Vegetable farms that can't find enough trained sprayer drivers need an autonomous spraying vehicle: a two-seat utility vehicle that sprays by itself, and that a person can drive between fields. It has to hold its line within a few centimetres and notice people and obstacles. Pickers work nearby, so it may give off no exhaust. Belted occupants must survive a roll-over. One emergency stop in reach of the driver and one at the tail must end driving and spraying without relying on software.

It lives outdoors, in mud and spray chemicals, and is hosed down.

The maker is a small sheet-metal and tube-welding shop with some machining, and will build 30 a year. It has no press for formed panels, and its deburring machine takes small pieces only; larger edges are handwork. Works cost should stay under €24,000 a vehicle, and all tools and moulds together under €15,000.

Given interfaces: seat belts with 7/16-20 UNF bolts, survey antennas with 5/8-11 threads, and a GB/T 20234 inlet on a 230 V, 10 A supply.

| Target | Value |
|---|---|
| Load | two people of 900 N each, 2,200 N on the bed |
| Spray liquid | at least 180 L |
| Spray width | at least 4.4 m |
| Dose at 8 km/h | at least 130 L/ha |
| Length | at most 3.8 m |
| Width in transit, wheels straight | at most 1.7 m |
| Height | at most 2.3 m |
| Ground clearance, laden, at rest | at least 180 mm |
| Dry mass | at most 1,000 kg |
| Continuous drive power | 10.5 kW |
| Road speed | at least 35 km/h |
| Short climb, laden | 25% |
| Parking, laden | 18% |
| Turning circle | at most 11 m |
| Spraying per charge | at least 2.5 h |
| Recharge | within 8 h |

---

**What the field asks of the wheels**

I expect 855 kg dry. With 4,000 N of people and liquid, the vehicle weighs 12.4 kN. A 25% climb takes 3.0 kN, and soft ground at 5% adds 0.6 kN. The rear axle carries about 60% of the weight, so driven alone it would need a grip of 0.50, too much for wet grass. Four driven wheels need 0.30.

One motor with a shaft to the second axle would save an inverter, but adds a transfer drive. I give each axle its own motor, 3 kW in front and 7.5 kW behind, on identical reducers. Their peaks of 540 and 900 N m at the axles give 1,440 / 0.33 m = 4.4 kN. The rated 570 N m gives 1.7 kN, against about 1.0 kN for spraying on ground with 8% rolling resistance.

**Gearing that stays off the ground**

The ratio is 13.85. A single stage with a 17-tooth pinion of module 2.5 would need a 589 mm wheel, which would hang 76 mm above the ground. Two stages, 19 to 71 and 17 to 63 teeth, keep the case 266 mm up. The gears are spur gears, simple to hob but noisier than helical ones. At peak the last stage carries 900 / 0.079 m = 11.4 kN on its teeth, so gears and layshafts are case-hardened 16MnCr5. The case halves are milled from 6061 plate, since 120 halves a year don't call for a casting tool. Even if one wheel takes the rear axle's whole 900 N m, the bought half shafts bear it: they are rated at 1,200 N m.

**A narrow keel and four like corners**

Frame rails set further apart would leave the suspension arms too short. With its pivot 390 mm from the vehicle's middle, an arm of 130 mm would swing 50° from level for 100 mm of bump. So two S355 rails, 50 x 50 x 3, run with their centres 280 mm apart, and the arms reach 307 mm. About 5 kN of people, batteries and cab between the axles bends the rails by 5,000 x 2.22 / 8 = 1.4 kN m, or 83 N/mm² even without help from sills and cage.

Upper and lower arms are equal and parallel to the half shafts, so the shafts need no plunging joints. The price is 24 mm of inward tyre scrub on each side at full droop. The arms are box tube welded to a milled block that holds the ball joint. A rear wheel carries 3,400 N of sprung weight. Twice that, 58 mm from the ball, stresses the block's 76 x 18 mm nose with 96 N/mm². The same block, turned over, serves both hands and both levels. Knuckles are welded plate round a turned housing, whose bearing seat is bored after welding because the heat moves it.

**One steering gear for driver and computer**

The bought rack has a servo, so both use the same path and the steering wheel still works without power. Turning the laden front wheels on the spot near full lock takes about 3 kN by my estimate. The servo's 35 N m over 8.5 mm of rack per radian gives 4.1 kN. Centre to lock takes 450° / 400°/s = 1.1 s.

The brake has an electric booster that the pedal also pushes. Unpowered, the pedal multiplies the foot's force only about 165 / 70 = 2.4 times, so 500 N gives 1.2 kN at the rod where the booster gives 2 kN. Whether that stops the laden vehicle has to be worked out before release.

**A boom wider than the road allows**

A rigid 4.4 m boom breaks the transit width, so two arms fold. In front they would spray towards the cab and sensors; I hang them behind the bed. Each arm is a 25 mm stainless pipe that feeds its own nozzles, which saves a hose to each. Ten nozzles cover 4.87 m.

A hand-set lock would bend an arm that meets a post. Instead a sprung roller sits in a notch: 500 N at 35.9 mm holds 18 N m, while pulling away with a full pipe asks about 10. Knocked back, the arm returns by itself. Swung forward, it stays beside the bed.

**Liquid kept apart from current**

The tank is rotation moulded in HDPE, the one larger mould in the tool budget. It holds about 210 L and is bolted to the bed by four moulded-in M10 inserts, through slots that allow for shrinkage. Ten tips at 2 bar use 9.6 L/min of the pump's nominal 17; the rest stirs the tank. Cock and strainer hang over a notch in the floor, behind a splash wall, so that drips fall clear of the electrics.

**Energy within the mass limit**

Spraying takes about 3 kW. With 90% of the charge used, two 25.6 V batteries of 150 Ah would last 2.3 h; three give 11.5 kWh and about 3.5 h. Lead batteries of that capacity would weigh some 330 kg instead of 120, and push the vehicle over 1,000 kg. The lithium iron phosphate boxes lie under the seats.

Both stop buttons lie in series in the feed of contactor, steering and pump relays, nozzle coils and motor brakes. Either one cuts them all and sets the brakes.

**A cab without pressed panels**

Body panels are flat facets of 1.5 mm sheet, laser cut, folded and welded. Curved panels would need press tools. Large edges are broken by hand.

The cage has two bent 60 x 3 hoops in S355, on feet with four M12 bolts each. A tall man measures about 970 mm from seat to crown, and hanging in his belts he may rise another 100 by my estimate, so he needs 1,070 mm. Hoops 120 mm lower would leave 963 mm above the unloaded cushion, and his head would strike the roof; these leave 1,083. I estimate 870 N m at each foot in a roll-over, which is 119 N/mm² in the tube. It bolts on so that steering column, pedals and dash go in first.

**Eyes on the roof**

The lidar stands highest, with two satellite antennas 530 mm apart below it for position and heading. A radar on the hood and a camera watch the near ground ahead. The lidar's own plate hides ground nearer than about 6.9 m, so low objects close beside or behind the vehicle go unseen, and the weather station masks a narrow sector on the left, a little behind square. A kneeling picker could be run over there, so before release both flanks and the tail need near-range sensors that stop the vehicle, and those on the left must also fill the masked sector. Their number and cost have to be worked out.

**Building and servicing it**

The frame is welded and coated first. Steering gear and drive units follow, the latter from the side, then seats, batteries and electronics, the four corners, controls, cage, nose and doors. The bed comes on with its tank, then boom, roof rack, wheels and looms. Four M10 bolts hold the bed; with its hoses and cables parted, it lifts off the inverters. Roof cables run down a rear pillar, and brake hoses pass near the steering axes.

**Check against the brief**

- Load: to be tested. The 83 and 96 N/mm² lie below S355's 355, but fatigue at the welds has to be worked out.
- Liquid: met, about 210 L against 180.
- Spray width: met, 4.87 m against 4.4.
- Dose: met by calculation, 148 L/ha against 130.
- Length: met, 3.44 m against 3.8.
- Transit width: met, 1.54 m over the mirrors against 1.7.
- Height: met, 2.20 m, and 2.28 m with the suspension fully extended, against 2.3.
- Clearance: 207 mm under the lower ball joints, before the laden tyres flatten; to be tested.
- Mass: 855 kg estimated; to be weighed.
- Power: met, 10.5 kW.
- Speed: geared for 41 km/h; to be tested.
- Climb: met by calculation, 4.4 kN against 3.6.
- Parking: open. The two motor brakes must hold 52 N m together, which the supplier has to confirm.
- Turning circle: just under 10 m by calculation; to be tested.
- Spraying time: to be tested.
- Recharge: 11.5 kWh / 2 kW = 5.8 h plus losses; to be tested.
- Emergency stops: both are fitted and act without software; to be tested. The dash button lies 470 mm right of the driver's middle, and must move if he can't reach it belted.
- Line holding: to be tested.
- Roll-over: headroom not shown, 1,083 mm against an estimated 1,070 for a tall driver; to be tested.
- Obstacle detection: missed close beside and behind the vehicle; to be tested once the near-range sensors are on.
- Mud, chemicals, hosing: to be tested, once suppliers confirm the sealing of every electrical unit not ordered as sealed, among them batteries, charger, converter, motors, steering servo, brake booster and stop buttons.
- Exhaust: none, battery drive.
- Interfaces: met, 7/16-20 UNF, 5/8-11 and GB/T 20234; the charger's 2 kW fit the supply's 2.3.
- Cost: not costed; parts and hours must be priced against €24,000, and tools with the tank's mould against €15,000. Flat panels, like corners, twin reducers and bought shafts, dampers and wheels serve it.

Some weak spots remain. The arms droop 8°, so nozzle height falls from 855 mm in the middle to 640 mm at the tips, and the dose will be less even; its spread has to be measured, and the inner nozzles lowered if needed. Folded arms cross the rear half of the door openings, and people climb in ahead of them; if that traps anyone after a roll-over, the arms need another fold. A tall driver's headroom in a roll-over has only 13 mm to spare and rests on my estimate of how far the belts give, which the test must confirm; if the cage's own sag uses it up, the hoops must be taller. The model lacks the near-range sensors on the flanks and tail.

design.py (build123d, millimetres) builds the pieces and their assembly, and ends with product, the parts list, where each made piece names the folder of its shop programs. Part 1 of 7:

FILE: design.py
"""Autonomous spraying side-by-side. The origin lies on the ground, just ahead of the front axle; +x points to the tail, +y to the vehicle's right."""
from collections import defaultdict
from contextlib import contextmanager
from functools import cache, partial
from itertools import combinations
from math import atan2, copysign, cos, degrees, hypot, pi, radians, sin, sqrt, tan, acos

from build123d import *


def polar(radius, angle, u=0, v=0):
    return u + radius * cos(radians(angle)), v + radius * sin(radians(angle))


def ring_of(count, circle, start=0, u=0, v=0):
    return [polar(circle / 2, start + 360 * k / count, u, v) for k in range(count)]


def grid(us, vs):
    return [(u, v) for u in us for v in vs]


def both(size, middle=0):
    return middle - size, middle + size


def mirrored(half):
    """A whole outline from its half at positive u."""
    return [*half, *[(-p[0], *p[1:]) for p in reversed(half) if p[0]]]


# Materials and finishes
S235, S355, DC01, C45 = "mild steel S235", "structural steel S355", "steel DC01", "steel C45"
STAINLESS, GEAR_STEEL = "stainless steel 304", "case-hardening steel 16MnCr5"
ALLOY, ALLOY_SHEET = "aluminium 6061-T6", "aluminium 5052-H32"
BLACK, GREEN = "#1d1f22 paint", "#12b52e paint"
SIDES = (-1, 1)  # left, right
CLEAR = {3: 3.4, 4: 4.5, 5: 5.5, 6: 6.6, 8: 9, 10: 11, 12: 13}  # clearance holes
PITCH = {3: 0.5, 4: 0.7, 5: 0.8, 6: 1, 8: 1.25, 10: 1.5, 12: 1.75, 14: 2, 16: 2}
TAPPING_PILOT = 3
FINE = 1.5  # pitch of tie rods, stub axles, panel switches and glands
FLATS = {4: 7, 5: 8, 6: 10, 8: 13, 10: 16, 12: 18, 16: 24, 20: 30}
NUT_HIGH = {4: 3.2, 5: 4.7, 6: 5.2, 8: 6.8, 10: 8.4, 12: 10.8, 16: 14.8}

# Main axes
FRONT_AXLE_X, WHEELBASE = 60, 2220
REAR_AXLE_X = FRONT_AXLE_X + WHEELBASE
TYRE_R = 330
HALF_TRACK = 605

# Frame. Box sections are (wide, high, wall), round ones (diameter, wall)
RAIL, POST, STEP_TUBE = (50, 50, 3), (40, 40, 2.5), (50, 25, 2)
RAIL_HALF, POST_HALF = RAIL[0] / 2, POST[0] / 2
KEEL_Y, KEEL_Z, KEEL_FRONT = 140, 255, -330  # the backbone
TOP_RAIL_FRONT, TOP_RAIL_Z, STRAP_BAR_Z = -205, 803, 635
PIVOT_X = 180  # uprights and wishbone pivots, before and behind each axle
SIDE_Y, SILL_Z, WAIST_Z, DASH_Z = 560, 402, 848, 1110
COWL_X, HINGE_POST_X, REAR_POST_X = 300, 540, 1605
SEAT_RAIL_X, SEAT_RAIL_Z, SEAT_POINT = (1080, 1480), 660, 82  # 1083 from the unloaded cushion to the roof, and no tube over the heads
DECK_X, DECK_Y, ARCH_X = 1955, 460, 1900  # the floor's end narrows between the rear tyres
KEEL_TOP, KEEL_SIDE, KEEL_GAP = KEEL_Z + RAIL_HALF, KEEL_Y + RAIL_HALF, KEEL_Y - RAIL_HALF
INSIDE_Y, OUTSIDE_Y = both(POST_HALF, SIDE_Y)
CAB_FRONT, CAB_REAR = HINGE_POST_X - POST_HALF, REAR_POST_X + POST_HALF
SILL_TOP, WAIST_TOP = SILL_Z + POST_HALF, WAIST_Z + POST_HALF
SKIN, PLATE, HEAVY_PLATE = 1.5, 3, 6  # body and floor sheet, gussets, brackets
EDGE_BREAK = 0.3  # of cut edges that a hand meets, on pieces too large to tumble; with edge=0 a panel's function gives it as cut
FLOOR_Z = SILL_TOP + SKIN
BRACE_TUBE, BRACE_X, BRACE_ANGLE = (34, 2), 1290, 54
TAIL_BRACE_Z, TAIL_BRACE_ANGLE = 640, 52
STEP_Z, STEP_END, STEP_HANGER_X = 245, 1300, (HINGE_POST_X, 1270)
TREAD_X, TREAD_LONG, TREAD_PITCH, FRONT_TREAD_Z, TREAD_RAIL_Z = 1560, 290, 28, 288, 345
SILL_END, STAKE_POCKET, COWL_SCREW, TAIL_PANEL = CAB_REAR + 55, (525, 510, 580), (487, 922), (2440, 2585, 620, 790)
# A roll-over asks 870 N m of each foot of the cage; its plate folds at 1400, and its most loaded bolt takes 7 kN
PAD_T, FOOT_T, CAGE_BOLTS = 15, 12, [(-47, 19), (-47, -24), (-7, -57), (33, -57)]
PAD_SIZE = (-64, 50, -75, 36)
PAD_X = (305, 1578)
BEARER = 16  # square bar that the hood is screwed to
HOOD_SCREWS, LOWER_NOSE_SCREWS = [(-165, 770), (176, 836)], [(-213, 330), (-213, 560)]
BUMPER_BOLTS, CHIN_SCREWS, STAY_SCREWS = (-305, -240), (-320, -270), (-110, -50)  # x on the rails
BED_BOLT_X = (1650, 2640)
SEAT_Y, SEAT_BOLT_PITCH = 300, 300
# Three anchorages a seat, 7/16-20 UNF. The stays lie in line with the lap belts: 13.5 kN pull the middle one with 65 N/mm2
BELT_THREAD, BELT_HOLE, BELT_EYE, BELT_STAY_Y, BELT_STRAP_T = dict(d=11.11, pitch=1.27), 11.5, (1445, 712), (-534, 0, 534), 3
BELT_STAY_FOOT = both(18, REAR_POST_X)
SEAT_BOLT_Y = [side * y for side in SIDES for y in both(SEAT_BOLT_PITCH / 2, SEAT_Y)]
CRUSH_TUBE, CRUSH_HOLE = {6: (10, 1.5), 8: (14, 2.5), 10: (15.9, 2.4)}, {6: 10, 8: 14, 10: 16}  # by bolt size: sleeves where a bolt clamps across a box section
BUSH = (10, 12)  # diameter and length of the M6 bushes welded into thin walls
STRINGER, STRINGER_Y = (20, 40, 2), (-360, -180, 0, 180, 360)  # under the footwell
DASH_SCREWS = (-480, -160, 160, 480)
EARTH_STUD = (1340, -505)  # on bare metal
FLOOR_WAYS, WAY_D, SMALL_WAY_D = [(1543, 80), (1905, -80)], 50, 20  # cable holes

# Cage
HOOP_TUBE, CAGE_TUBE, SOCKET_TUBE, HEAD_BAR = (60, 3), (40, 2.5), (67, 3), (20, 40, 2)
SOCKET_PLAY = SOCKET_TUBE[0] - 2 * SOCKET_TUBE[1] - HOOP_TUBE[0]  # the jig lays each leg against its socket's outer wall
HOOP_BEND, HOOP_TOP = 120, 1825
SCREEN_ANGLE, REAR_LEAN = 63.3, 4
FOOT_TOP = WAIST_TOP + PAD_T + FOOT_T
FRONT_FOOT_X, REAR_FOOT_X = 313, 1589
SOCKET_HIGH, LEG_START = 50, 18  # along the pillar, from its foot
SCREEN_BAR_S, HEAD_BAR_S = (260, 335, 945), 560  # cross tubes, along their pillars
ROOF_BAR_X, RACK_LUG_X, REAR_HEADER_ANGLE, HEADER_NOTCH = 885, 1386, 60, 70  # the rear header sits in the hoops' bends, behind the heads; the rack's lugs end just ahead of the bends
RACK_FOOT_X = (ROOF_BAR_X, RACK_LUG_X)
ROOF_Z = HOOP_TOP + CAGE_TUBE[0] / 2
ROOF_END, WORK_LAMP_Y, WORK_LAMP_Z = 1570, 480, 1780
GLASS_S, GLASS_HALF, GLASS_T = (270, 930), 512, 5
WIPER_S, WIPER_SWEEP = 983, 110
FRONT_PILLAR = Pos(FRONT_FOOT_X, 0, FOOT_TOP) * Rot(0, 90 - SCREEN_ANGLE, 0)  # z runs up the pillar
REAR_PILLAR = Pos(REAR_FOOT_X, 0, FOOT_TOP) * Rot(0, -REAR_LEAN, 0)
HOOP_PATH = [tuple((FRONT_PILLAR * Pos(0, 0, LEG_START)).position),
             (FRONT_FOOT_X + (HOOP_TOP - FOOT_TOP) / tan(radians(SCREEN_ANGLE)), 0, HOOP_TOP),
             (REAR_FOOT_X - (HOOP_TOP - FOOT_TOP) * tan(radians(REAR_LEAN)), 0, HOOP_TOP),
             tuple((REAR_PILLAR * Pos(0, 0, LEG_START)).position)]
REAR_BEND = Pos(HOOP_PATH[2][0] - HOOP_BEND * tan(radians(90 - REAR_LEAN) / 2), 0, HOOP_TOP - HOOP_BEND)
HEADER_NOTCH_Y = SIDE_Y + (HEADER_NOTCH - HOOP_TUBE[0]) / 2 - 0.3
HEADREST_SCREWS, BELT_LUG_REACH = both(40), 28
SHOULDER_EYE = REAR_PILLAR * Pos(-HOOP_TUBE[0] / 2 - BELT_LUG_REACH, 0, 590)

# Hood and nose: the inner faces of the sheet
HOOD_Y, HOOD_TOP_Y, NOSE_Y, LOWER_NOSE_Y = 410, 270, 250, 312  # the lower nose clears the tyres at full lock and droop
NOSE_X, NOSE_TOP, NOSE_BOTTOM, LOWER_NOSE_BOTTOM, LOWER_NOSE_END = -570, 850, 610, 294, -170
NOSE_RAKE, HOOD_RISE, CHEEK_RISE = 13, 10.5, 7
BROW_X, BROW_Z, CREASE_Z, CHEEK_Z, HOOD_END = -345, 957, 862, 700, 270
ARCH = [(-85, 785, 120), (-15, 809, 120), (186, 814), (235, 945)]  # lower and rear edge of the hood's side
TUCK = (240, HOOD_Y - 20, 815, 5)  # its rear corner is folded inward
RIDGE_HIGH, RIDGE_Y, RIDGE_FOOT_Y, RIDGE_LONG = 14, 85, 125, 505
HOOD_DECK = Pos(BROW_X, 0, BROW_Z) * Rot(0, -HOOD_RISE, 0) * Pos(0, 0, SKIN)  # on top of the hood, x running back
BROW_ANGLE = degrees(atan2(BROW_Z - NOSE_TOP, BROW_X - NOSE_X))
BROW_DECK = Pos(BROW_X, 0, BROW_Z) * Rot(0, -BROW_ANGLE, 0) * Pos(-80, 0, SKIN)  # under the mascot
WING_T, FORK_T, MASCOT_SCREWS = 8, 4, grid(both(9), [0])
POD_X, POD_SCREWS, RADAR_SCREWS, POD_WAY = 510, grid((25, 95), both(66)), grid([35], both(25)), (75, 0)
LAMP_Y, LAMP_Z = 132, 728
LAMP_OUTLINE, LAMP_SCREWS = mirrored([(72, -57, 14), (54, 57, 14)]), grid([0], both(68))
CHIN_Y = 250

# Bumper
BUMPER_TUBE, BUMPER_BEND, GUARD_TUBE, GUARD_BEND = (35, 2.5), 70, (30, 2.5), 60
BUMPER_X, BUMPER_Z, GUARD_X, GUARD_Z, GUARD_Y = -600, 500, -555, 315, 215
BUMPER_PATH = [(-470, -335, 595), (BUMPER_X, -262, BUMPER_Z), (BUMPER_X, 262, BUMPER_Z), (-470, 335, 595)]
GUARD_TOP = Vector(BUMPER_X, 0, BUMPER_Z) + Vector(GUARD_X - BUMPER_X, 0, GUARD_Z - BUMPER_Z).normalized() * (BUMPER_TUBE[0] / 2)
GUARD_PATH = [(GUARD_TOP.X, -GUARD_Y, GUARD_TOP.Z), (GUARD_X, -GUARD_Y, GUARD_Z), (GUARD_X, GUARD_Y, GUARD_Z), (GUARD_TOP.X, GUARD_Y, GUARD_TOP.Z)]
BUMPER_PLATE_T, BUMPER_CAP_T, BUMPER_RIB_WIDE = 6, 2, 45
BUMPER_CROWN, BUMPER_CROWN_R = [(BUMPER_X, BUMPER_Z + 28), (-540, 580), (-513, 580)], 20  # the top and the front edge of each plate
BUMPER_FRONT = [Vector(GUARD_X, 0, GUARD_Z + 25), Vector(BUMPER_X, 0, BUMPER_Z - 40)]

# Doors
HINGE_PAD_T, HINGE_X, HINGE_Z, HINGE_HIGH, LEAF_T = 20, 596, 1010, 160, 3
DOOR_Y = OUTSIDE_Y + HINGE_PAD_T  # outer face of the skin
HINGE_Y = DOOR_Y + 8
HINGE_ROWS, DOOR_SCREW_X = (-60, 0, 45), 630
DOOR_FRONT, DOOR_END, DOOR_TOP, DOOR_CREASE, DOOR_BOTTOM = 608, 1612, 1058, 1018, 824
DOOR_TIP, DOOR_TIP_END, DOOR_TAB_X, DOOR_TAB_Z = (800, 752), 970, (1387, 1425), 803
DOOR_TUBE, DOOR_STILE_X, DOOR_RAIL_Z = (20, 20, 1.5), (665, 1420), (845, 1000)
LATCH_X, LATCH_Z, BUFFER_X = 1478, 975, 1584
KEEPER_T, KEEPER_LONG, KEEPER_FLAT, KEEPER_RAMP = 4, 55, 12, 15  # its ramps draw in a door that stands 5 ajar

# Roof rack and mast; heights from the top of the rack plate
RACK_TUBE, FOOT_TUBE, RACK_Y, RACK_X, RACK_SPACER = (20, 20, 2), (16, 4), 450, (835, 1535), 18
RACK_TOP = ROOF_Z + SKIN + RACK_SPACER + RACK_TUBE[1]
MAST_X, MAST_T, MAST_HALF, MAST_HIGH, MAST_SHOULDER = 1169, 2, 58, 135, 335
MAST = Pos(MAST_X, 0, RACK_TOP + PLATE)
HEAD_FLATS, HEAD_TOP, HEAD_SKIRT = 290, 222, 52
LIDAR_SCREWS, LIDAR_WAY, GROMMET_D, GNSS_Y = ring_of(4, 70, 45), (85, 0), 32, 265
WEATHER_AT = (165, -415)
AERIAL_X, PENNANT_X = 965, 860
CAMERA_X, CAMERA_HIGH, CAMERA_TRAY_Y, CAMERA_SCREWS = 845, 55, 110, grid([10], both(14))

# Bed and tank
BED_FRONT, BED_END, BED_Y, BED_T = 1630, 2660, 580, 2
BED_CROSS_X = (*BED_BOLT_X, 1960, 2330)
BED_Z = WAIST_TOP + BED_T
BED_RAIL_TUBE, BED_RAIL_BEND, BED_RAIL_HIGH, BED_POST_X = (25, 2), 75, 263, (1950, 2328)
SIDE_RAIL_PATH = [(1645, 0, 0), (1645, 0, BED_RAIL_HIGH), (2630, 0, BED_RAIL_HIGH), (2630, 0, 0)]
TAIL_RAIL_PATH = [(0, -520, 0), (0, -520, BED_RAIL_HIGH), (0, 520, BED_RAIL_HIGH), (0, 520, 0)]
BED_RAIL_Y, BED_POST_TUBE, CORNER_TUBE, CORNER_HIGH = 572, (22, 2.5), (50, 50, 2), 180
CORNER_DRAINS, CORNER_DRAIN_D = grid([2606], both(554)), 8  # through the floor, inside the open corner posts
TAIL_LAMP_X, TAIL_LAMP_SCREWS = 2555, grid(both(80), [0])
TANK_X, TANK_LONG, TANK_WIDE, TANK_HIGH, TANK_CORNER, TANK_EDGE, TANK_WALL = 2155, 900, 620, 475, 215, 50, 8
TANK_NECK_X, TANK_MOUTH, TANK_NECK, TANK_NECK_HIGH, RING_SCREWS = 152, 100, 140, 28, ring_of(6, 152)
TANK_PORTS, TANK_PORT, PORT_WAY = grid([235], both(50)), 33, 70  # outlet and agitator, G1, in reach of the mouth and clear of the bed's floor
# Four moulded-in M10 inserts hold the tank down; a stop of 10 g pulls each rear one with 1.5 kN. Slots and rubber pads let it be 1% long or short
TANK_INSERTS, INSERT, INSERT_NOSE, INSERT_SLOT = grid(both(300), both(65)), (20, 20), 6, (24, 12)
SADDLE_X, SADDLE_HIGH, SADDLE_PAD_T, CHOCK_Y, CHOCK_HIGH, CHOCK_PAD_T = both(300), 60, 5, 180, 90, 10
TANK_FLAT, BREATHER_X = TANK_WIDE / 2 - TANK_CORNER, -35

# Boom
BOOM_BOX, BOOM_PIPE, TAIL_TUBE, PIPE_PORT = (30, 30, 2), (25, 2), (13, 2), 8
BOOM_MAST_Y, BOOM_MAST_HIGH, BOOM_BOLTS, BOOM_FOOT_T = 280, 340, both(32), 5
BOOM_MAST_X = BED_END + BOOM_FOOT_T + BOOM_BOX[0] / 2
BOOM_X, BOOM_Z = BOOM_MAST_X + BOOM_BOX[0], 905
FOLD_Y, FOLD_REACH, ARM_ROOT, LUG_T, STOP_PIN_R = 628, 28, 32, 5, 18
FOLD_BORE, FOLD_BUSH, FOLD_BLOCK_T = 10.1, (12, 12), 27.6
# A sprung roller sits in the notch of each arm's cam and holds it spread with 18 N m; pulling away with a full pipe asks 10 N m.
# Knocked back, the arm runs down its ramp into the notch again. Swung forward over the other ramp's crest, it lies beside the bed and is pressed on its stop.
CAM_NOTCH, CAM_FILLET = 22.5, 6
CAM_RAMPS = [[(9.5, -32), (33, -23), (46, 8)], [(-9.5, -32), (-25.5, -28), (-40, -16)]]  # three points of each arc
ROLLER, PLUNGER, PLUNGER_LONG, PLUNGER_FORK, ROLLER_PIN_HOLE = (19, 12), (25.5, 25), 77, 11, 5.95
ROLLER_Y, FORK_GAP = -CAM_NOTCH - ROLLER[0] / 2 * sqrt(2), ROLLER[1] + 0.4
BOOM_SPRING, SPRING_STOP = 116, (25, 16)  # fitted length: it presses with 500 N, and with 770 N at the top of the ramp
SPRING_STOP_Y = ROLLER_Y - PLUNGER_LONG - BOOM_SPRING - SPRING_STOP[1] / 2
BOOM_DROOP, BOOM_LONG, NOZZLE_FIRST, NOZZLE_PITCH, ARM_NOZZLES = 8, 1575, 50, 500, 4
MIDDLE_NOZZLE_Y, MIDDLE_PIPE_X, INLET_S = 235, 65, 16
VALVE_PLATE_Z, VALVE_PLATE_T = 1060, 3
REGULATOR_Y, VALVE_Y, TAIL_STOP_Y, VALVE_SCREWS, VALVE_OUTLETS = -215, -70, 200, grid(both(22), [0]), (45, 70, 95)

# Corners: y points outward from the vehicle's middle. Wishbones, tie rod and half shaft are equal and parallel
KING_Y, ARM_RUN, ARM_RISE, BALL_Z = 520, 304, 40, 105
# The upper ball lies behind and inboard of the shaft's outer joint, the lower one opposite: caster 5 degrees, trail 28, inclination 8 degrees, scrub radius 38
BALL_X, BALL_Y = 9, 15
ARM_LONG, ARM_SLOPE = hypot(ARM_RUN, ARM_RISE), degrees(atan2(ARM_RISE, ARM_RUN))
INNER_JOINT_Y, AXLE_Z = KING_Y - ARM_RUN, TYRE_R + ARM_RISE
PIVOTS = {level: (INNER_JOINT_Y - level * BALL_Y, AXLE_Z + level * BALL_Z) for level in (-1, 1)}  # y and z of the lower and the upper wishbone's pivot
ARM_TRAVEL = [-16.6, 18.8]  # 85 droop, 100 bump
# A laden rear wheel carries 3400 N of sprung weight; twice that bends the upper arm with 900 N m, and the nose of its ball block with 96 N/mm2
LEG_TUBE, EYE, EYE_LONG, EYE_BORE = (30, 50, 3), 35, 44, 24
BALL_BLOCK, BALL_BLOCK_Y, BALL_NOSE_T, BALL_NOSE_FILLET, BALL_SEAT = (76, LEG_TUBE[1]), (-72, -58), 18, 4, 35
BALL_NOSE = [*grid(both(BALL_BLOCK[0] / 2), BALL_BLOCK_Y[:1]), (BALL_BLOCK[0] / 2, 26, 26), (-12, 26, 26), (-BALL_BLOCK[0] / 2, -50)]
# Coated, a clevis is 0.35 wider than its sleeve, and its bolt draws it shut. The bushes float 0.75 each way, which takes up the welding jig's error
BRACKET_GAP, BRACKET_T, BRACKET_BEND, BRACKET_TIP, BRACKET_REACH = 50.5, 5, 9.5, 16, PIVOTS[1][0] - KEEL_SIDE
SLEEVE_D, BUSH_BORE, PIVOT_HOLE, TOWER_HOLE = 18, 18.1, 12.2, 12.5
STUD_SEAT, TIE_SEAT, KNUCKLE_T, WEB_T = 24, 33, 12, 10
LUG_Z = BALL_Z - STUD_SEAT - KNUCKLE_T  # inner face of the knuckle's lugs
TIE_X, TIE_Y, TIE_Z = 134, -36, LUG_Z - TIE_SEAT
WEB_Y, HUB_BEARING, HOUSING_D, HOUSING_SPIGOT = 55, (35, 62, 40), 86, 80
FLANGE_Y, DISC_Y, DISC_D, DISC_T, DISC_SCREWS, DISC_VENTS = 113, 125, 220, 5, ring_of(2, 110), ring_of(12, 185)
WHEEL_FACE = DISC_Y + DISC_T
WHEEL_STUDS, WHEEL_PILOT, SPLINE = ring_of(4, 110, 45), 60, 25  # 4 x M12 x 1.25 on PCD 110, nuts with 60 degree cones
STUD_PITCH, STUD_HOLE, WHEEL_PLATE_T, NUT_CONE = 1.25, 14, 12, (14, 21)
CONE_DEEP = (NUT_CONE[1] - NUT_CONE[0]) / 2 / tan(radians(30))
HUB_END, COUNTERSINK = WHEEL_FACE + 8, 14  # the disc's screws lie just under its face
CALIPER_BOLTS = grid([95], both(35))
DAMPER_X = {"front": 42, "rear": 56}  # the rear springs stand clear of the longer motor's encoder
DAMPER_ON_ARM, TOWER_EYE, TOWER_T = 174, (335, 842), 5
DAMPER_SEAT_T, DAMPER_EAR = 8, 18
DAMPER_PIN_Z = LEG_TUBE[1] / 2 + DAMPER_SEAT_T + DAMPER_EAR
# Catalogue coil-over springs, 2.25 in inside and 12 in free, of 375 and 550 lb/in; they still press by 5 at full droop.
# At full bump they see 780 and 900 MPa nominal, which takes preset chrome-silicon wire (950); the shop's spring wire would set
SPRING_BORE, SPRING_FREE, SPRING_SEAT, SPRING_SEAT_D = 57, 305, 47, 80
FRONT_WIRE, REAR_WIRE = 12, 13
UPPER_ARM = Pos(0, *PIVOTS[1]) * Rot(-ARM_SLOPE, 0, 0)
DAMPER_FOOT = (UPPER_ARM * Pos(0, DAMPER_ON_ARM, DAMPER_PIN_Z)).position
DAMPER_LINE = Vector(0, *TOWER_EYE) - DAMPER_FOOT
DAMPER_LONG = DAMPER_LINE.length
DAMPER_TRAVEL = [(Vector(0, *TOWER_EYE) - (UPPER_ARM * Rot(a, 0, 0) * Pos(0, DAMPER_ON_ARM, DAMPER_PIN_Z)).position).length - DAMPER_LONG for a in reversed(ARM_TRAVEL)]
SPRING_FITTED = DAMPER_LONG - 2 * SPRING_SEAT
TIE_TUBE, ROD_END_REACH, SOCKET_BACK = (22, 4), 38, 26
TIE_ROD_LONG = ARM_LONG - 2 * ROD_END_REACH
TYRE_WIDE, RIM_D, RIM_WIDE, RIM_LIP, SPOKES = 230, 356, 190, 386, 6
BEAD_D = RIM_D - 8
TREAD_LUGS, LUG_LONG, LUG_SKEW = 24, 42, 0.3

# Turned pieces: corners (diameter, place along the axis)
HUB_OUTSIDE = [(33, 56), (35.02, 57), (35.02, 95), (44, 95), (44, 104), (62, FLANGE_Y), (139, FLANGE_Y), (140, FLANGE_Y + 0.5),
               (140, DISC_Y - 0.5), (139, DISC_Y), (WHEEL_PILOT, DISC_Y), (WHEEL_PILOT, 137), (58, HUB_END)]
HOUSING_OUTSIDE = [(78, 50), (HOUSING_SPIGOT, 51), (HOUSING_SPIGOT, 65), (HOUSING_D, 65), (HOUSING_D, 101), (84, 102)]
HOUSING_SEAT = HUB_BEARING[1] - 0.04  # P7, bored after welding
HOUSING_INSIDE = [(55, 50), (55, 55), (HOUSING_SEAT, 55), (HOUSING_SEAT, 95), (65, 95), (65, 97.15), (HOUSING_SEAT, 97.15), (HOUSING_SEAT, 101), (64, 102)]
BUSH_OUTSIDE = [(23, -24.5), (EYE_BORE + 0.06, -23.5), (EYE_BORE + 0.06, EYE_LONG / 2), (30, EYE_LONG / 2), (30, 24.5)]
SLEEVE_OUTSIDE = [(17, -25), (SLEEVE_D - 0.1, -24.5), (SLEEVE_D - 0.1, 24.5), (17, 25)]

# Reducer: the origin is on the output axis, which runs along y
# 13.85 to 1: both motors together pull 1730 N without a pause, 14% of the laden weight, and reach 41 km/h
FIRST_STAGE, FINAL_STAGE = (2, 19, 71), (2.5, 17, 63)
BACKLASH = 0.15
LAY_Z = FINAL_STAGE[0] * sum(FINAL_STAGE[1:]) / 2
MOTOR_Z = LAY_Z + FIRST_STAGE[0] * sum(FIRST_STAGE[1:]) / 2
CASE_HALF, CASE_TOP, CASE_DEEP, CASE_ROOM, CASE_WALL = 104, 282, 72, 46, 18
CASE_OUTLINE = mirrored([(CASE_HALF, -CASE_HALF, 90), (CASE_HALF, CASE_TOP, 30)])
CASE_POCKET = mirrored([(CASE_HALF - CASE_WALL, CASE_WALL - CASE_HALF, 72), (CASE_HALF - CASE_WALL, CASE_TOP - CASE_WALL, 14)])
CASE_SCREWS = [(0, -95), *grid(both(95), (-10, 120, 235)), (0, 273)]
CASE_DOWELS, DOWEL_DEEP, CASE_THREAD, BACK_THREAD, CASE_COUNTERBORE = grid(both(95), [60]), 12, 23, 15, 30
# A round dowel locates the halves and a diamond pin clocks them: its lands let the two holes lie 0.06 nearer or further apart
DOWEL_LONG, DIAMOND_D, DIAMOND_LAND, DIAMOND_WAIST = 20, 7.97, 1.8, 6
DIAMOND_SHANK = 8.03  # s6 in H7 is 0.008 to 0.032 tight, so the pin keeps its angle; both holes are blind and shut it in
STRAP_Z, STRAP_BOLT_X, STRAP_T = (-72, 232), 35, 8
DIFF_BEARING, LAY_BEARING, OUTPUT_SEAL = (40, 68, 15, 50), (25, 52, 15, 33.6), (30, 47, 7)  # bore, outside, width, inner ring
DIFF_END, DIFF_RELIEF, LAY_RELIEF, SEAL_SHOULDER, LEAD_IN = CASE_ROOM + DIFF_BEARING[2], 58, 42, 41, 1
END_FLOAT = 0.3  # of each shaft; the outer rings slide in their H7 seats
SEAT_FLOOR = DIFF_END + END_FLOAT / 2
PINION_KEYWAY, LAY_KEYWAY, LAY_KEY_SEAT = (6.04, 12.3), (8.05, 15.8), 8.5  # DIN 6885, D10 in the hub: width, reach from the axis
DIFF_D, DIFF_SCREWS = 100, ring_of(6, 120)  # class 10.9
# 900 N m press the final flanks with 1550 N/mm2, the rated 410 with 1050; their case bears 1500 for good and 2400 for short
CROWN_Y, LAY_PINION_Y, LAY_WHEEL_Y, PINION_Y = (-37, -5), (-38, -4), (24, 44), (9, 45)
DIFF_FLANGE_Y, PINION_KEY = (CROWN_Y[1], 9), 32  # 68 N m at peak press the pinion's key with 110 N/mm2
LAY_HUB_D, LAY_HUB_Y, LAY_KEY = 46, (-3, LAY_WHEEL_Y[1]), 45  # 243 N m at peak press the key's flank with 175 N/mm2
JOURNAL, CROWN_PILOT = LAY_BEARING[0] + 0.015, DIFF_D - 0.1  # m5 in the bearings
LAY_OUTSIDE = [(24, -DIFF_END), (JOURNAL, 0.5 - DIFF_END), (JOURNAL, -CASE_ROOM), (33, -CASE_ROOM), (33, LAY_PINION_Y[0]), (47.5, LAY_PINION_Y[0]), (47.5, LAY_PINION_Y[1]),
               (33, LAY_PINION_Y[1]), (33, LAY_HUB_Y[0]), (JOURNAL, LAY_HUB_Y[0]), (JOURNAL, DIFF_END - 0.5), (24, DIFF_END)]
MOTOR_SPIGOT, MOTOR_SHAFT, MOTOR_FLANGE_T, MOTOR_SCREWS = 80, 19, 12, ring_of(4, 200, 45)
MOTORS = {"front": (150, 150, 160, 540), "rear": (170, 200, 410, 900)}  # diameter, length; rated and peak N m at the axle. The rear inverter stops at 68 N m
DRAIN_AT, LEVEL_AT, BREATHER_AT = (0, 38), (24, 45), (40, 24)  # the lay wheel dips into the oil; the level plug faces away from the steering rack

# Steering
STEER_TURN, RACK_TRAVEL = 450, 67
RACK_AT, RACK_HALF = Vector(FRONT_AXLE_X + TIE_X, 0, AXLE_Z + TIE_Z), INNER_JOINT_Y + TIE_Y - SOCKET_BACK
RACK_BOLT, RACK_BOLT_Y, RACK_BOLT_Z = 10, both(60), (-52, -26)  # two bolts clamp each foot of the steering gear
RACK_FEET, RACK_FACE = grid(RACK_BOLT_Y, RACK_BOLT_Z), PIVOT_X - RAIL_HALF - TIE_X
COLUMN_ANGLE, PINION_SIDE, PINION_OFFSET, SERVO_S = 45.5, -71, 18, 180
UP_COLUMN = Vector(cos(radians(COLUMN_ANGLE)), 0, sin(radians(COLUMN_ANGLE)))
UNDER_COLUMN = Vector(UP_COLUMN.Z, 0, -UP_COLUMN.X)
TO_RACK = UNDER_COLUMN  # the steering arms trail, so the pinion lies on top of the rack: a left turn moves the rack to the right
PINION_AT = Vector(0, PINION_SIDE, 0) - TO_RACK * PINION_OFFSET
PINION_LINE = Location(Plane(RACK_AT + PINION_AT, UNDER_COLUMN, (0, -1, 0)))  # y runs up the pinion, z to the left
COLUMN_SHIFT, JOINT_S, JACKET_S, WHEEL_S, JOINT_SIZE, COLUMN_SPLINE = SEAT_Y + PINION_SIDE, (280, 618), (688, 918), 933, 0.6, 16
COLUMN_LINE = PINION_LINE * Pos(0, 0, COLUMN_SHIFT)
LINK_LONG, LINK_ANGLE = hypot(JOINT_S[1] - JOINT_S[0], COLUMN_SHIFT), degrees(atan2(COLUMN_SHIFT, JOINT_S[1] - JOINT_S[0]))
COLUMN_BOLTS, COLUMN_PLATE_T, COLUMN_POST = grid([-42], (703, 743)), 10, 150  # 500 N sideways on the wheel bend the plate with 110 N/mm2
SHAFT_WAY, FIREWALL_WAY = (-209, 767), (230, 780)

# Pedals and dash
PEDAL_Y, BOOSTER_Z, PEDAL_DROP, PEDAL_PIN_X, BRAKE_STROKE, PEDAL_T, PEDAL_PLATE_T = -310, 620, 70, 25, 30, 8, 4
BOOSTER_BOLTS = grid(both(36), both(30))
PEDAL_PIVOT = Vector(CAB_FRONT + PEDAL_PLATE_T + BRACKET_REACH, PEDAL_Y, BOOSTER_Z + PEDAL_DROP)
CLEVIS_X = PEDAL_PIVOT.X + PEDAL_PIN_X - CAB_FRONT
THROTTLE_Y, THROTTLE_Z, THROTTLE_SCREWS, THROTTLE_ANGLE, THROTTLE_SWING = -170, 630, (25, 45), -45, 15
DASH_EDGE, DASH_LEAN, DASH_FACE_HIGH = 650, 12, 115
DASH_FACE = Pos(DASH_EDGE, 0, DASH_Z + POST_HALF) * Rot(0, 90 - DASH_LEAN, 0) * Pos(60, 0, SKIN)
DISPLAY_SCREWS, DASH_STOP_Y, KEY_SWITCH_Y = grid([0], both(37.5)), 170, -140
DASH_CAMERA = (590, 473)

# Electrics. Units on the floor: places, screw pattern, thread
BATTERY, POLE_Y, POLE_Z = (380, 300, 200), 90, 160
FLOOR_UNITS = {"Battery": (grid([1280], (-315, 0, 315)), grid(both(150), both(110)), 8),
               "Inverter": (grid([1750], (-260, -80)), grid(both(95), both(70)), 6),
               "Charger": ([(1790, 95)], grid(both(120), [0]), 6),
               "Auxiliary battery": ([(1735, 225)], grid(both(70), [0]), 6),
               "Converter": ([(1885, 250)], grid([0], both(45)), 6),
               "Computer": ([(1760, 410)], grid(both(100), [0]), 6),
               "Inertial unit": ([(1530, -110)], grid([0], both(20)), 6),
               "Charge inlet": ([(1230, -503)], grid(both(35), [0]), 6),
               "Pump": ([(1800, -410)], grid(both(60), both(40)), 6)}
# Cock and strainer hang over a notch in the floor, so that what drips falls clear; a wall parts them and the pump from the electrics
WET_BAY_X, SPLASH_Y, HANGER_Y, HANGER_END, WALL_TOP = 1632, -350, -478, 1815, 602
COCK_X, STRAINER_X, SUCTION_OUT, SUCTION_HIGH, DRAIN_X = 1688, 1783, 27, 134, -36
SUCTION_LINE = Pos(0, HANGER_Y - SUCTION_OUT, FLOOR_Z + SUCTION_HIGH)
COCK_SCREWS, STRAINER_SCREWS = grid([0], both(30)), grid(both(14), [10])
HANGER_SCREWS = [(x + u, v) for x, screws in ((COCK_X, COCK_SCREWS), (STRAINER_X, STRAINER_SCREWS)) for u, v in screws]
RELAY_BOX_Z, RELAY_BOX_SCREWS = 170, grid(both(80), [0])  # on the auxiliary battery's carrier
POLE, STUD, PHASE_STUDS, LINK_STUDS = (28, 18), (18, 12), grid((-40, 0, 40), [45]), grid(both(25), [45])
PLUG_WALL = 5

# Sealed boxes behind the rear posts: fuse box and isolator on the left, controller on the right
SIDE_BOX, CONTROL_BOX, BOX_HIGH, BOX_WALL, LID_HIGH, BOX_Y, BOX_Z = (150, 150), (240, 160), 76, 5, 9, 500, 637
BOX_X = {-1: CAB_REAR + 2 + SIDE_BOX[0] / 2, 1: CAB_REAR + 2 + CONTROL_BOX[0] / 2}
BOX_FEET, BOX_BEARER_LONG, SHELF_HALF = grid(both(15), both(40)), 240, 70
CONTACTOR_X, FUSE_X, UNIT_FEET, UNIT_BOSS, GLAND_Z = -38, 38, grid([0], both(40)), 12, {20: 58, 12: 30}
ISOLATOR, ISOLATOR_X, ISOLATOR_FEET, ISOLATOR_INLET = (88, 144, 83), 1825, grid([0], both(40)), (0, 12)
SOCKET_X, SOCKET_THREAD, PLUG_THREAD, PLUG_LONG = 92, 36, 30, 48
BOARD, BOARD_T, BOARD_Z, BOARD_SCREWS = (124, 140), 2.4, 20, grid(both(52), both(62))

# Looms
UNDER_FLOOR_Z, RISER_X, OVER_DECK_Z, UNDER_BED = 340, 290, 560, (455, 805)
TERMINALS = {"STEERING": (-1, -48), "IN": (-1, -27), "DASH_STOP": (-1, -10), "FRONT_BRAKE": (-1, 2), "CONTACTOR": (-1, 11), "CAN": (-1, 20),  # the board's front or rear edge, place along it
             "HEADLAMPS": (-1, 29), "WORK_LAMPS": (-1, 38), "WIPER": (-1, 49),
             "LAMPS": (1, -38), "PUMP": (1, -27), "REAR_BRAKE": (1, -16), "TAIL_STOP": (1, -7), "LEFT": (1, 2), "MIDDLE": (1, 11), "RIGHT": (1, 20), "VALVE": (1, 38)}
SENSOR_TERMINAL = (28, -48)
ORANGE, RED, SHEATH, HOSE = "#f0641e plastic", "#d02020 plastic", "black rubber", "#3a3c3a rubber"


# ---------------------------------------------------------------- features
# Each works on the open BuildPart. Along axis "x", "y" or "z" run w0 and w1; (u, v) are the other two coordinates in order.
CUT = Mode.SUBTRACT


def lift(axis, u, v, w):
    return Vector({"x": (w, u, v), "y": (u, w, v), "z": (u, v, w)}[axis])


def rounded(points, radii, closed=True):
    """Lines through the points, with an arc at each corner that has a radius."""
    corners = []
    for k, (point, radius) in enumerate(zip(points, radii)):
        if not radius:
            corners.append([point])
            continue
        back, on = (points[k - 1] - point).normalized(), (points[(k + 1) % len(points)] - point).normalized()
        half = radians(back.get_angle(on)) / 2
        crown = point + (back + on).normalized() * (radius / sin(half) - radius)
        corners.append([point + back * (radius / tan(half)), crown, point + on * (radius / tan(half))])
    edges = []
    for corner, following in zip(corners, corners[1:] + corners[:closed]):
        if len(corner) == 3:
            edges.append(Edge.make_three_point_arc(*corner))
        if (following[0] - corner[-1]).length > 1e-6:
            edges.append(Edge.make_line(corner[-1], following[0]))
    return Wire(edges)


def radii_of(outline):
    return [p[2] if len(p) > 2 else 0 for p in outline]


def prism(outline, axis, w0, w1, mode=Mode.ADD):
    """Extrudes an outline of corners (u, v) or (u, v, radius)."""
    sketch = Face(rounded([lift(axis, *p[:2], w0) for p in outline], radii_of(outline)))
    extrude(sketch, amount=abs(w1 - w0), dir=lift(axis, 0, 0, 1 if w1 > w0 else -1), mode=mode)


def oblong(u0, u1, v0, v1, radius=0):
    return [(u0, v0, radius), (u1, v0, radius), (u1, v1, radius), (u0, v1, radius)]


def hexagon(flats, u=0, v=0):
    return ring_of(6, flats / cos(radians(30)), 0, u, v)


def block(x0, x1, y0, y1, z0, z1, edge=0, mode=Mode.ADD):
    solid = Solid.make_box(x1 - x0, y1 - y0, z1 - z0, Plane((x0, y0, z0)))
    add(solid.fillet(edge, solid.edges()) if edge else solid, mode=mode)


def strut(d, start, end, mode=Mode.ADD):
    run = Vector(end) - Vector(start)
    add(Solid.make_cylinder(d / 2, run.length, Plane(Vector(start), z_dir=run)), mode=mode)


def rods(d, axis, w0, w1, at=((0, 0),), mode=Mode.ADD):
    add([Solid.make_cylinder(d / 2, abs(w1 - w0), Plane(lift(axis, u, v, w0), z_dir=lift(axis, 0, 0, w1 - w0))) for u, v in at], mode=mode)


def holes(d, axis, w0, w1, at=((0, 0),)):
    rods(d, axis, w0, w1, at, CUT)


def revolved(profile, axis, at=(0, 0), mode=Mode.ADD):
    """Revolves a profile of corners (diameter, w) or (diameter, w, radius)."""
    sketch = Face(rounded([lift(axis, at[0] + p[0] / 2, at[1], p[1]) for p in profile], radii_of(profile)))
    revolve(sketch, Axis(lift(axis, *at, 0), lift(axis, 0, 0, 1)), mode=mode)


def blind_taps(d, axis, w0, w1, at=((0, 0),), pitch=None):
    """Threads from the face at w0 to w1; the core drill goes three pitches further."""
    pitch, way = pitch or PITCH[d], 1 if w1 > w0 else -1
    core, end = round(d - pitch, 1), w1 + 3 * way * pitch
    for spot in at:
        revolved([(0, w0), (d, w0), (d, w1), (core, w1), (core, end), (0, end + 0.3 * way * core)], axis, spot, CUT)


def tube(section, axis, w0, w1):
    """Stock tube: (diameter, wall), or a box section (along u, along v, wall)."""
    *size, wall = section
    if len(size) == 1:
        rods(size[0], axis, w0, w1)
        holes(size[0] - 2 * wall, axis, w0, w1)
    else:
        prism(oblong(*both(size[0] / 2), *both(size[1] / 2), 1.5 * wall), axis, w0, w1)
        prism(oblong(*both(size[0] / 2 - wall), *both(size[1] / 2 - wall), 0.5 * wall), axis, w0, w1, CUT)


def break_ends(stock, axis):
    """Chamfers both sawn ends, a tube's inside and out."""
    first, *_, last = stock.faces().sort_by(axis)
    chamfer([*first.edges(), *last.edges()], EDGE_BREAK)


def mitre(at, kept):
    """Saws through the point; the side that the normal `kept` points to stays."""
    split(bisect_by=Plane(at, z_dir=kept), keep=Keep.TOP)


def bent_tube(section, corners, radius):
    points = [Vector(p) for p in corners]
    start = Plane(points[0], z_dir=points[1] - points[0])
    sketch = Face(Wire.make_circle(section[0] / 2, start), [Wire.make_circle(section[0] / 2 - section[1], start)])
    sweep(sketch, rounded(points, [0, *[radius] * (len(points) - 2), 0], closed=False))


def folded(facets, t, side, radius=None):
    """Sheet of thickness t on flat facets, bent wherever two of them share a line. It lies on that side of the first facet to which `side` points."""
    radius = radius or t
    faces = [Face(rounded([Vector(p[:3]) for p in facet], [p[3] if len(p) > 3 else 0 for p in facet])) for facet in facets]
    flats, bends = list(faces), []
    normals = {0: faces[0].normal_at() * (1 if faces[0].normal_at().dot(Vector(side)) > 0 else -1)}
    for i, j in combinations(range(len(faces)), 2):
        ends = sorted({tuple(round(c, 7) for c in v) for a, b in ((i, j), (j, i)) for v in faces[a].vertices() if faces[b].distance_to(v) < 1e-5})
        if len(ends) < 2:
            continue
        start, end = Vector(ends[0]), Vector(ends[-1])
        line, middle = (end - start).normalized(), (start + end) / 2
        inward = [faces[k].normal_at().cross(line) for k in (i, j)]
        inward = [way if faces[k].distance_to(middle + way * 0.2) < 1e-4 else -way for k, way in zip((i, j), inward)]
        angle = 180 - inward[0].get_angle(inward[1])
        spin = inward[1].cross(inward[0]).normalized()
        normals[j] = normals[i].rotate(Axis((0, 0, 0), spin), angle)
        hollow = normals[i].dot(inward[1]) > 0
        setback = (radius + t * hollow) * tan(radians(angle) / 2)
        spans = []
        for k, way in zip((i, j), inward):
            a, b = start - line * (1.5 * setback + t), end + line * (1.5 * setback + t)
            strip = Face(Wire.make_polygon([a - way * setback, b - way * setback, b + way * setback, a + way * setback]))
            cutter = Solid.extrude(strip.translate(-normals[k]), normals[k] * 2)
            flats[k] = max((flats[k] - cutter).faces(), key=lambda face: face.area)
            along = [(Vector(v) - start).dot(line) for v in flats[k].vertices() if abs((Vector(v) - start).dot(way) - setback) < 1e-4]
            spans.append((min(along), max(along)))
        bends.append((i, j, start, line, inward[0], setback, hollow, spin, angle, max(0, *[s[0] for s in spans]), min((end - start).length, *[s[1] for s in spans])))
    solids = [Solid.extrude(flat, normals[k] * t) for k, flat in enumerate(flats)]
    for i, j, start, line, inward, setback, hollow, spin, angle, first, last in bends:
        a, b = (start + line * s + inward * setback for s in (first, last))
        section = Face(Wire.make_polygon([a, b, b + normals[i] * t, a + normals[i] * t]))
        solids.append(Solid.revolve(section, angle, Axis(a + normals[i] * (radius + t if hollow else -radius), spin)))
    add(solids[0].fuse(*solids[1:], tol=1e-4))


def break_edges(sheet, size):
    """Chamfers the outline and the windows of a flat or folded sheet on both of its sides."""
    if not size:
        return
    owners, cutters = defaultdict(list), []
    for face in sheet.faces():
        for edge in face.edges():
            owners[edge].append(face)
    skins = list(sheet.faces().sort_by(SortBy.AREA)[-2:])
    for skin in skins:  # the list grows across the bends
        for edge in skin.edges().filter_by(lambda edge: not edge.is_closed):
            other, corner = next(face for face in owners[edge] if face != skin), edge @ 0
            up, out = skin.normal_at(corner), other.normal_at(corner)
            if up.dot(out) > 0.99 and other not in skins:
                skins.append(other)
            elif up.dot(out) < 0.1 and skin.geom_type == GeomType.PLANE and edge.length > 10 * size:
                section = Wire.make_polygon([corner + (up * u + out * v) * size for u, v in ((-1.2, 0.2), (0.2, -1.2), (0.2, 0.2))])
                cutters.append(Solid.sweep(Face(section), edge))
    add(cutters, mode=CUT)


def strips(section, axis, w0, w1):
    """The facets of a section that runs straight from w0 to w1."""
    return [[tuple(lift(axis, *p, w)) for p, w in ((a, w0), (b, w0), (b, w1), (a, w1))] for a, b in zip(section, section[1:])]


def spline_outline(major, play=0):
    """Six straight splines in the proportions of ISO 14, 6 x 21 x 25 x 5."""
    root, tip, half = (share * major - play / 2 for share in (0.42, 0.5, 0.1))
    tooth = [(sqrt(r * r - half * half), v) for r, v in ((root, -half), (tip, -half), (tip, half), (root, half))]
    return [polar(hypot(u, v), 60 * k + degrees(atan2(v, u))) for k in range(6) for u, v in tooth]


def splined(major, axis, w0, w1, mode=Mode.ADD, play=0):
    prism(spline_outline(major, play), axis, w0, w1, mode)


# ---------------------------------------------------------------- parts list
PIECES, MAKERS = {}, {}


def listed(name, entry):
    def register(maker):
        PIECES[name], MAKERS[name] = entry, cache(maker)
        return MAKERS[name]
    return register


def made(name, material=S235, finish=BLACK, **more):
    return listed(name, {"folder": name.lower().replace(" ", "_"), "material": material, "finish": finish, **more})


def bought(name, sold_as, material, finish, grams, **more):
    return listed(name, {"bought": sold_as, "material": material, "finish": finish, "grams": grams, **more})


def thread(d, axis, w0, w1, at=((0, 0),), pitch=None, male=False):
    return [{"male": male, "d": d, "pitch": pitch or PITCH[d], "from": list(lift(axis, *p, w0)), "to": list(lift(axis, *p, w1))} for p in at]


@cache
def make_screw(standard, d, length):
    with BuildPart() as screw:
        revolved([(0, 0), (d, 0), (d, 0.6 - length), (d - 1.2, -length), (0, -length)], "z")
        if standard == "ISO4017":
            prism(hexagon(FLATS[d]), "z", 0, 0.64 * d)
        elif standard == "ISO4762":
            rods(min(1.5 * d + 1, FLATS.get(d, 5.5)), "z", 0, d)
            prism(hexagon(0.8 * d), "z", 0.45 * d, d, CUT)
        elif standard == "ISO10642":
            revolved([(0, 0), (2.24 * d, 0), (d, -0.62 * d), (0, -0.62 * d)], "z")
            prism(hexagon(0.66 * d), "z", -0.5 * d, 0, CUT)
        else:
            revolved([(0, 0), (1.8 * d, 0), (1.8 * d, 0.1 * d), (1.45 * d, 0.55 * d, 0.5 * d), (0, 0.55 * d)], "z")
            prism(hexagon(0.6 * d), "z", 0.2 * d, d, CUT)
    return screw.part


@listed("Tapping screw", {"bought": "TAPPING 3.9x13"})
def make_tapping_screw():
    with BuildPart() as screw:
        revolved([(0, -13), (0.8, -13), (3.9, -9.9), (3.9, 0), (7.4, 0), (7.4, 1.9), (4.9, 3.24), (0, 3.24)], "z")
    return screw.part


@cache
def make_nut(d, thin=False):
    with BuildPart() as nut:
        prism(hexagon(FLATS[d]), "z", 0, d / 2 if thin else NUT_HIGH[d])
        if not thin:
            rods(0.88 * FLATS[d], "z", NUT_HIGH[d], NUT_HIGH[d] + 0.3 * d)
        holes(d, "z", 0, 2 * d)
    return nut.part


@cache
def make_ring(bore, outside, width):
    """A washer, a seal, or one ring of a bearing."""
    with BuildPart() as ring:
        with BuildSketch():
            Circle(outside / 2)
            Circle(bore / 2, mode=CUT)
        extrude(amount=width)
    return ring.part


def standard(name, sold_as, maker, *sizes, **more):
    PIECES[name], MAKERS[name] = {"bought": sold_as, **more}, partial(maker, *sizes)
    return name


def bolt(d, length):
    return standard(f"Bolt M{d}x{length}", f"ISO4017 M{d}x{length}", make_screw, "ISO4017", d, length)


def cap_screw(d, length):
    return standard(f"Cap screw M{d}x{length}", f"ISO4762 M{d}x{length}", make_screw, "ISO4762", d, length)


def button_screw(d, length):
    return standard(f"Button screw M{d}x{length}", f"ISO7380 M{d}x{length}", make_screw, "ISO7380", d, length, finish="black zinc steel")


def lock_nut(d, pitch=None):
    size = f"M{d}x{pitch}" if pitch else f"M{d}"
    return standard(f"Lock nut {size}", f"ISO10511 {size}", make_nut, d)


# ---------------------------------------------------------------- frame
@made("Keel rail", S355)
def make_keel_rail():
    with BuildPart() as rail:
        tube(RAIL, "x", KEEL_FRONT, REAR_AXLE_X + PIVOT_X + RAIL_HALF)
        holes(CRUSH_HOLE[10], "y", *both(RAIL_HALF), grid(BUMPER_BOLTS, [0]))
        holes(BUSH[0], "z", -RAIL_HALF, -15, grid(CHIN_SCREWS, [0]))
        break_ends(rail, Axis.X)
    return rail.part


@made("Keel tie")
def make_keel_tie():
    with BuildPart() as tie:
        tube(RAIL, "y", *both(KEEL_GAP))
    return tie.part


@made("Upright", S355)
def make_upright():
    with BuildPart() as upright:
        tube(RAIL, "z", 0, TOP_RAIL_Z - RAIL_HALF - KEEL_TOP)
    return upright.part

@made("Front top rail", S355)
def make_front_top_rail():
    with BuildPart() as rail:
        tube(RAIL, "x", TOP_RAIL_FRONT, COWL_X + POST_HALF)
        holes(BUSH[0], "y", *both(RAIL_HALF), grid(STAY_SCREWS, [0]))
    return rail.part


@made("Rear top rail", S355)
def make_rear_top_rail():
    with BuildPart() as rail:
        tube(RAIL, "x", REAR_POST_X - POST_HALF - REAR_AXLE_X, BED_END - REAR_AXLE_X)
        holes(CRUSH_HOLE[10], "z", *both(RAIL_HALF), [(x - REAR_AXLE_X, 0) for x in BED_BOLT_X])
        break_ends(rail, Axis.X)
    return rail.part


@made("Thread bush")
def make_thread_bush():
    with BuildPart() as bush:
        rods(BUSH[0], "z", -BUSH[1], 0)
        holes(6, "z", -BUSH[1], 0)
    return bush.part


@made("Rail sleeve")
def make_rail_sleeve():
    with BuildPart() as sleeve:
        tube(CRUSH_TUBE[10], "z", *both(RAIL_HALF))
    return sleeve.part


@made("Bed sleeve")
def make_bed_sleeve():
    with BuildPart() as sleeve:
        tube(CRUSH_TUBE[10], "z", *both(POST_HALF))
    return sleeve.part


@made("Post sleeve")
def make_post_sleeve():
    with BuildPart() as sleeve:
        tube(CRUSH_TUBE[8], "z", *both(POST_HALF))
    return sleeve.part


@made("Bar sleeve")
def make_bar_sleeve():
    with BuildPart() as sleeve:
        tube(CRUSH_TUBE[8], "z", *both(HEAD_BAR[0] / 2))
    return sleeve.part


def diagonal(section, run, angle):
    """A brace along x that is set rising at this angle, from a level face to an upright one."""
    length, rise = run / cos(radians(angle)), radians(angle)
    tube(section, "x", -60, length + 60)
    mitre((0, 0, 0), (sin(rise), 0, cos(rise)))
    mitre((length, 0, 0), (-cos(rise), 0, sin(rise)))


@made("Side brace")
def make_side_brace():
    with BuildPart() as brace:
        diagonal(BRACE_TUBE, REAR_POST_X - POST_HALF - BRACE_X, BRACE_ANGLE)
    return brace.part


@made("Tail brace")
def make_tail_brace():
    with BuildPart() as brace:
        diagonal(POST, (TOP_RAIL_Z - RAIL_HALF - TAIL_BRACE_Z) / tan(radians(TAIL_BRACE_ANGLE)), TAIL_BRACE_ANGLE)
    return brace.part


@made("Floor stub")
def make_floor_stub():
    with BuildPart() as stub:
        tube(POST, "z", 0, SILL_Z - POST_HALF - KEEL_TOP)
    return stub.part


@made("Cross bearer")
def make_cross_bearer():
    with BuildPart() as bearer:
        tube(POST, "y", *both(INSIDE_Y))
    return bearer.part


@made("Deck bearer")
def make_deck_bearer():
    with BuildPart() as bearer:
        tube(POST, "y", *both(DECK_Y))
        break_ends(bearer, Axis.Y)
    return bearer.part


@made("Nose stub")
def make_nose_stub():
    with BuildPart() as stub:
        block(BEARER / 2, FRONT_AXLE_X - PIVOT_X - RAIL_HALF - LOWER_NOSE_SCREWS[0][0], *both(BEARER / 2), *both(BEARER / 2))
    return stub.part


@made("Seat rail")
def make_seat_rail():
    with BuildPart() as rail:
        add(make_cross_bearer())
        holes(CRUSH_HOLE[8], "z", *both(POST_HALF), grid([0], SEAT_BOLT_Y))
        break_ends(rail, Axis.Y)
    return rail.part


@made("Dash beam")
def make_dash_beam():
    with BuildPart() as beam:
        add(make_cross_bearer())
        holes(BUSH[0], "z", 0, POST_HALF, grid([0], DASH_SCREWS))
    return beam.part


@made("Floor stringer")
def make_floor_stringer():
    with BuildPart() as stringer:
        tube(STRINGER, "x", POST_HALF, SEAT_RAIL_X[0] - HINGE_POST_X - POST_HALF)
    return stringer.part


@made("Sill")
def make_sill():
    with BuildPart() as sill:
        tube(POST, "x", 0, SILL_END - CAB_FRONT)
    return sill.part


@made("Hinge post")
def make_hinge_post():
    with BuildPart() as post:
        tube(POST, "z", 0, DASH_Z - SILL_Z)
    return post.part


@made("Rear post")
def make_rear_post():
    with BuildPart() as post:
        tube(POST, "z", 0, WAIST_Z - SILL_Z)
    return post.part


@made("Outrigger")
def make_outrigger():
    with BuildPart() as outrigger:
        tube(POST, "x", PAD_X[0] + PAD_SIZE[0] - COWL_X, CAB_FRONT - COWL_X)
    return outrigger.part


@made("Seat leg")
def make_seat_leg():
    with BuildPart() as leg:
        tube(POST, "z", 0, SEAT_RAIL_Z - POST_HALF - FLOOR_Z)
    return leg.part


@made("Gusset")
def make_gusset():
    with BuildPart() as gusset:
        prism([(8, 0), (120, 0), (120, 6), (6, 120), (0, 120), (0, 8)], "y", *both(PLATE / 2))
    return gusset.part


@made("Step")
def make_step():
    with BuildPart() as step:
        tube(STEP_TUBE, "x", 0, STEP_END - CAB_FRONT)
        break_ends(step, Axis.X)
    return step.part


def box_plug(section):
    wide, high, wall = section
    prism(oblong(*both(wide / 2), *both(high / 2), 1.5 * wall), "x", 0, 3)
    prism(oblong(*both(wide / 2 - wall + 0.04), *both(high / 2 - wall + 0.04), wall), "x", -10, 0)


@bought("Post plug", "ribbed end plug for 40 x 40 tube", "PE", "black plastic", 8)
def make_post_plug():
    with BuildPart() as plug:
        box_plug(POST)
    return plug.part


@bought("Step plug", "ribbed end plug for 50 x 25 tube", "PE", "black plastic", 7)
def make_step_plug():
    with BuildPart() as plug:
        box_plug(STEP_TUBE)
    return plug.part


@made("Step hanger")
def make_step_hanger():
    with BuildPart() as hanger:
        tube(POST, "z", STEP_TUBE[1] / 2, SILL_Z - POST_HALF - STEP_Z)
    return hanger.part


def tread(length):
    prism(oblong(25 - length, 25, -50, 50, 6), "z", -PLATE, 0)
    for x in range(-35, 35 - length, -TREAD_PITCH):
        prism(oblong(*both(6, x), -38, 38, 6), "z", -PLATE, 0, CUT)


@made("Tread bar")
def make_tread_bar():
    with BuildPart() as bar:
        tube(STEP_TUBE, "x", 40 - TREAD_LONG, POST_HALF)
    return bar.part


@made("Tread rail")
def make_tread_rail():
    with BuildPart() as rail:
        tube(DOOR_TUBE, "x", POST_HALF, TREAD_X - STEP_HANGER_X[1] - POST_HALF)
    return rail.part


@made("Stake pocket")
def make_stake_pocket():
    with BuildPart() as pocket:
        tube(STRINGER, "z", *STAKE_POCKET[1:])
    return pocket.part


@made("Tail panel", DC01)
def make_tail_panel():
    with BuildPart() as panel:
        prism(oblong(*TAIL_PANEL, 8), "y", *both(SKIN / 2))
    return panel.part


@made("Tread post")
def make_tread_post():
    with BuildPart() as post:
        tube(POST, "z", STEP_TUBE[1] / 2, FRONT_TREAD_Z - PLATE - STEP_Z)
    return post.part


@made("Rear tread")
def make_rear_tread():
    with BuildPart() as plate:
        tread(TREAD_LONG)
    return plate.part


@made("Front tread")
def make_front_tread():
    with BuildPart() as plate:
        tread(110)
    return plate.part


@made("Cage pad", S355)
def make_cage_pad():
    with BuildPart() as pad:
        prism(oblong(*PAD_SIZE, 6), "z", *both(PAD_T / 2))
        holes(12, "z", *both(PAD_T / 2), CAGE_BOLTS)
    return pad.part


@made("Belt stay", S355)
def make_belt_stay(edge=EDGE_BREAK):
    """Stands on the rear cross bearer and reaches over the seat rail."""
    (front, rear), (x, z) = BELT_STAY_FOOT, BELT_EYE
    back, top, ankle = SEAT_RAIL_X[1] + POST_HALF, SEAT_RAIL_Z + POST_HALF, SILL_TOP + 15
    with BuildPart() as stay:
        prism([(front, SILL_TOP), (rear, SILL_TOP), (rear, ankle), (back + 22, z + 20, 30), (x - 20, z + 20, 18), (x - 20, top, 10),
               (back, top), (back, top - POST[1]), (front, ankle)], "y", *both(HEAVY_PLATE / 2))
        holes(BELT_HOLE, "y", *both(HEAVY_PLATE / 2), [BELT_EYE])
        break_edges(stay, edge)
    return stay.part


def bearer_bar(half):
    block(*both(BEARER / 2), *both(half), *both(BEARER / 2))
    for side in SIDES:
        blind_taps(6, "y", side * half, side * (half - 14))


@made("Hood bearer")
def make_hood_bearer():
    with BuildPart() as bar:
        bearer_bar(HOOD_Y)
    return bar.part


@made("Nose bearer")
def make_nose_bearer():
    with BuildPart() as bar:
        bearer_bar(LOWER_NOSE_Y)
    return bar.part


@made("Floor", DC01)
def make_floor(edge=EDGE_BREAK):
    with BuildPart() as floor:
        outline = mirrored([(INSIDE_Y, CAB_FRONT, 3), (INSIDE_Y, ARCH_X - 20, 20), (DECK_Y, ARCH_X + 20, 20), (DECK_Y, DECK_X + 15, 3)])
        prism([(x, y, radius) for y, x, radius in outline], "z", 0, SKIN)
        for spots, screws, d in FLOOR_UNITS.values():
            holes(CLEAR[d], "z", 0, SKIN, [(x + u, y + v) for x, y in spots for u, v in screws])
        holes(WAY_D, "z", 0, SKIN, FLOOR_WAYS)
        holes(CLEAR[6], "z", 0, SKIN, [EARTH_STUD])
        prism(oblong(WET_BAY_X, HANGER_END, -SIDE_Y, HANGER_Y, 5), "z", 0, SKIN, CUT)
        for y in BELT_STAY_Y:
            block(*both(POST_HALF - 1, REAR_POST_X), *both(HEAVY_PLATE + 1, y), 0, SKIN, mode=CUT)
        break_edges(floor, edge)
    return floor.part


@made("Firewall", DC01)
def make_firewall(edge=EDGE_BREAK):
    with BuildPart() as wall:
        folded(strips([(0, SILL_Z), (0, WAIST_TOP - 8), (COWL_X + POST_HALF - CAB_FRONT, WAIST_TOP - 8)], "y", *both(INSIDE_Y)), SKIN, (-1, 0, 0))
        prism(oblong(*both(52, SHAFT_WAY[0]), *both(48, SHAFT_WAY[1]), 25), "x", -SKIN, 0, CUT)
        prism(oblong(*both(56, PEDAL_Y), *both(56, BOOSTER_Z), 10), "x", -SKIN, 0, CUT)
        holes(WAY_D, "x", -SKIN, 0, [FIREWALL_WAY])
        holes(CLEAR[6], "x", -SKIN, 0, [(THROTTLE_Y, THROTTLE_Z + z) for z in THROTTLE_SCREWS])
        break_edges(wall, edge)
    return wall.part
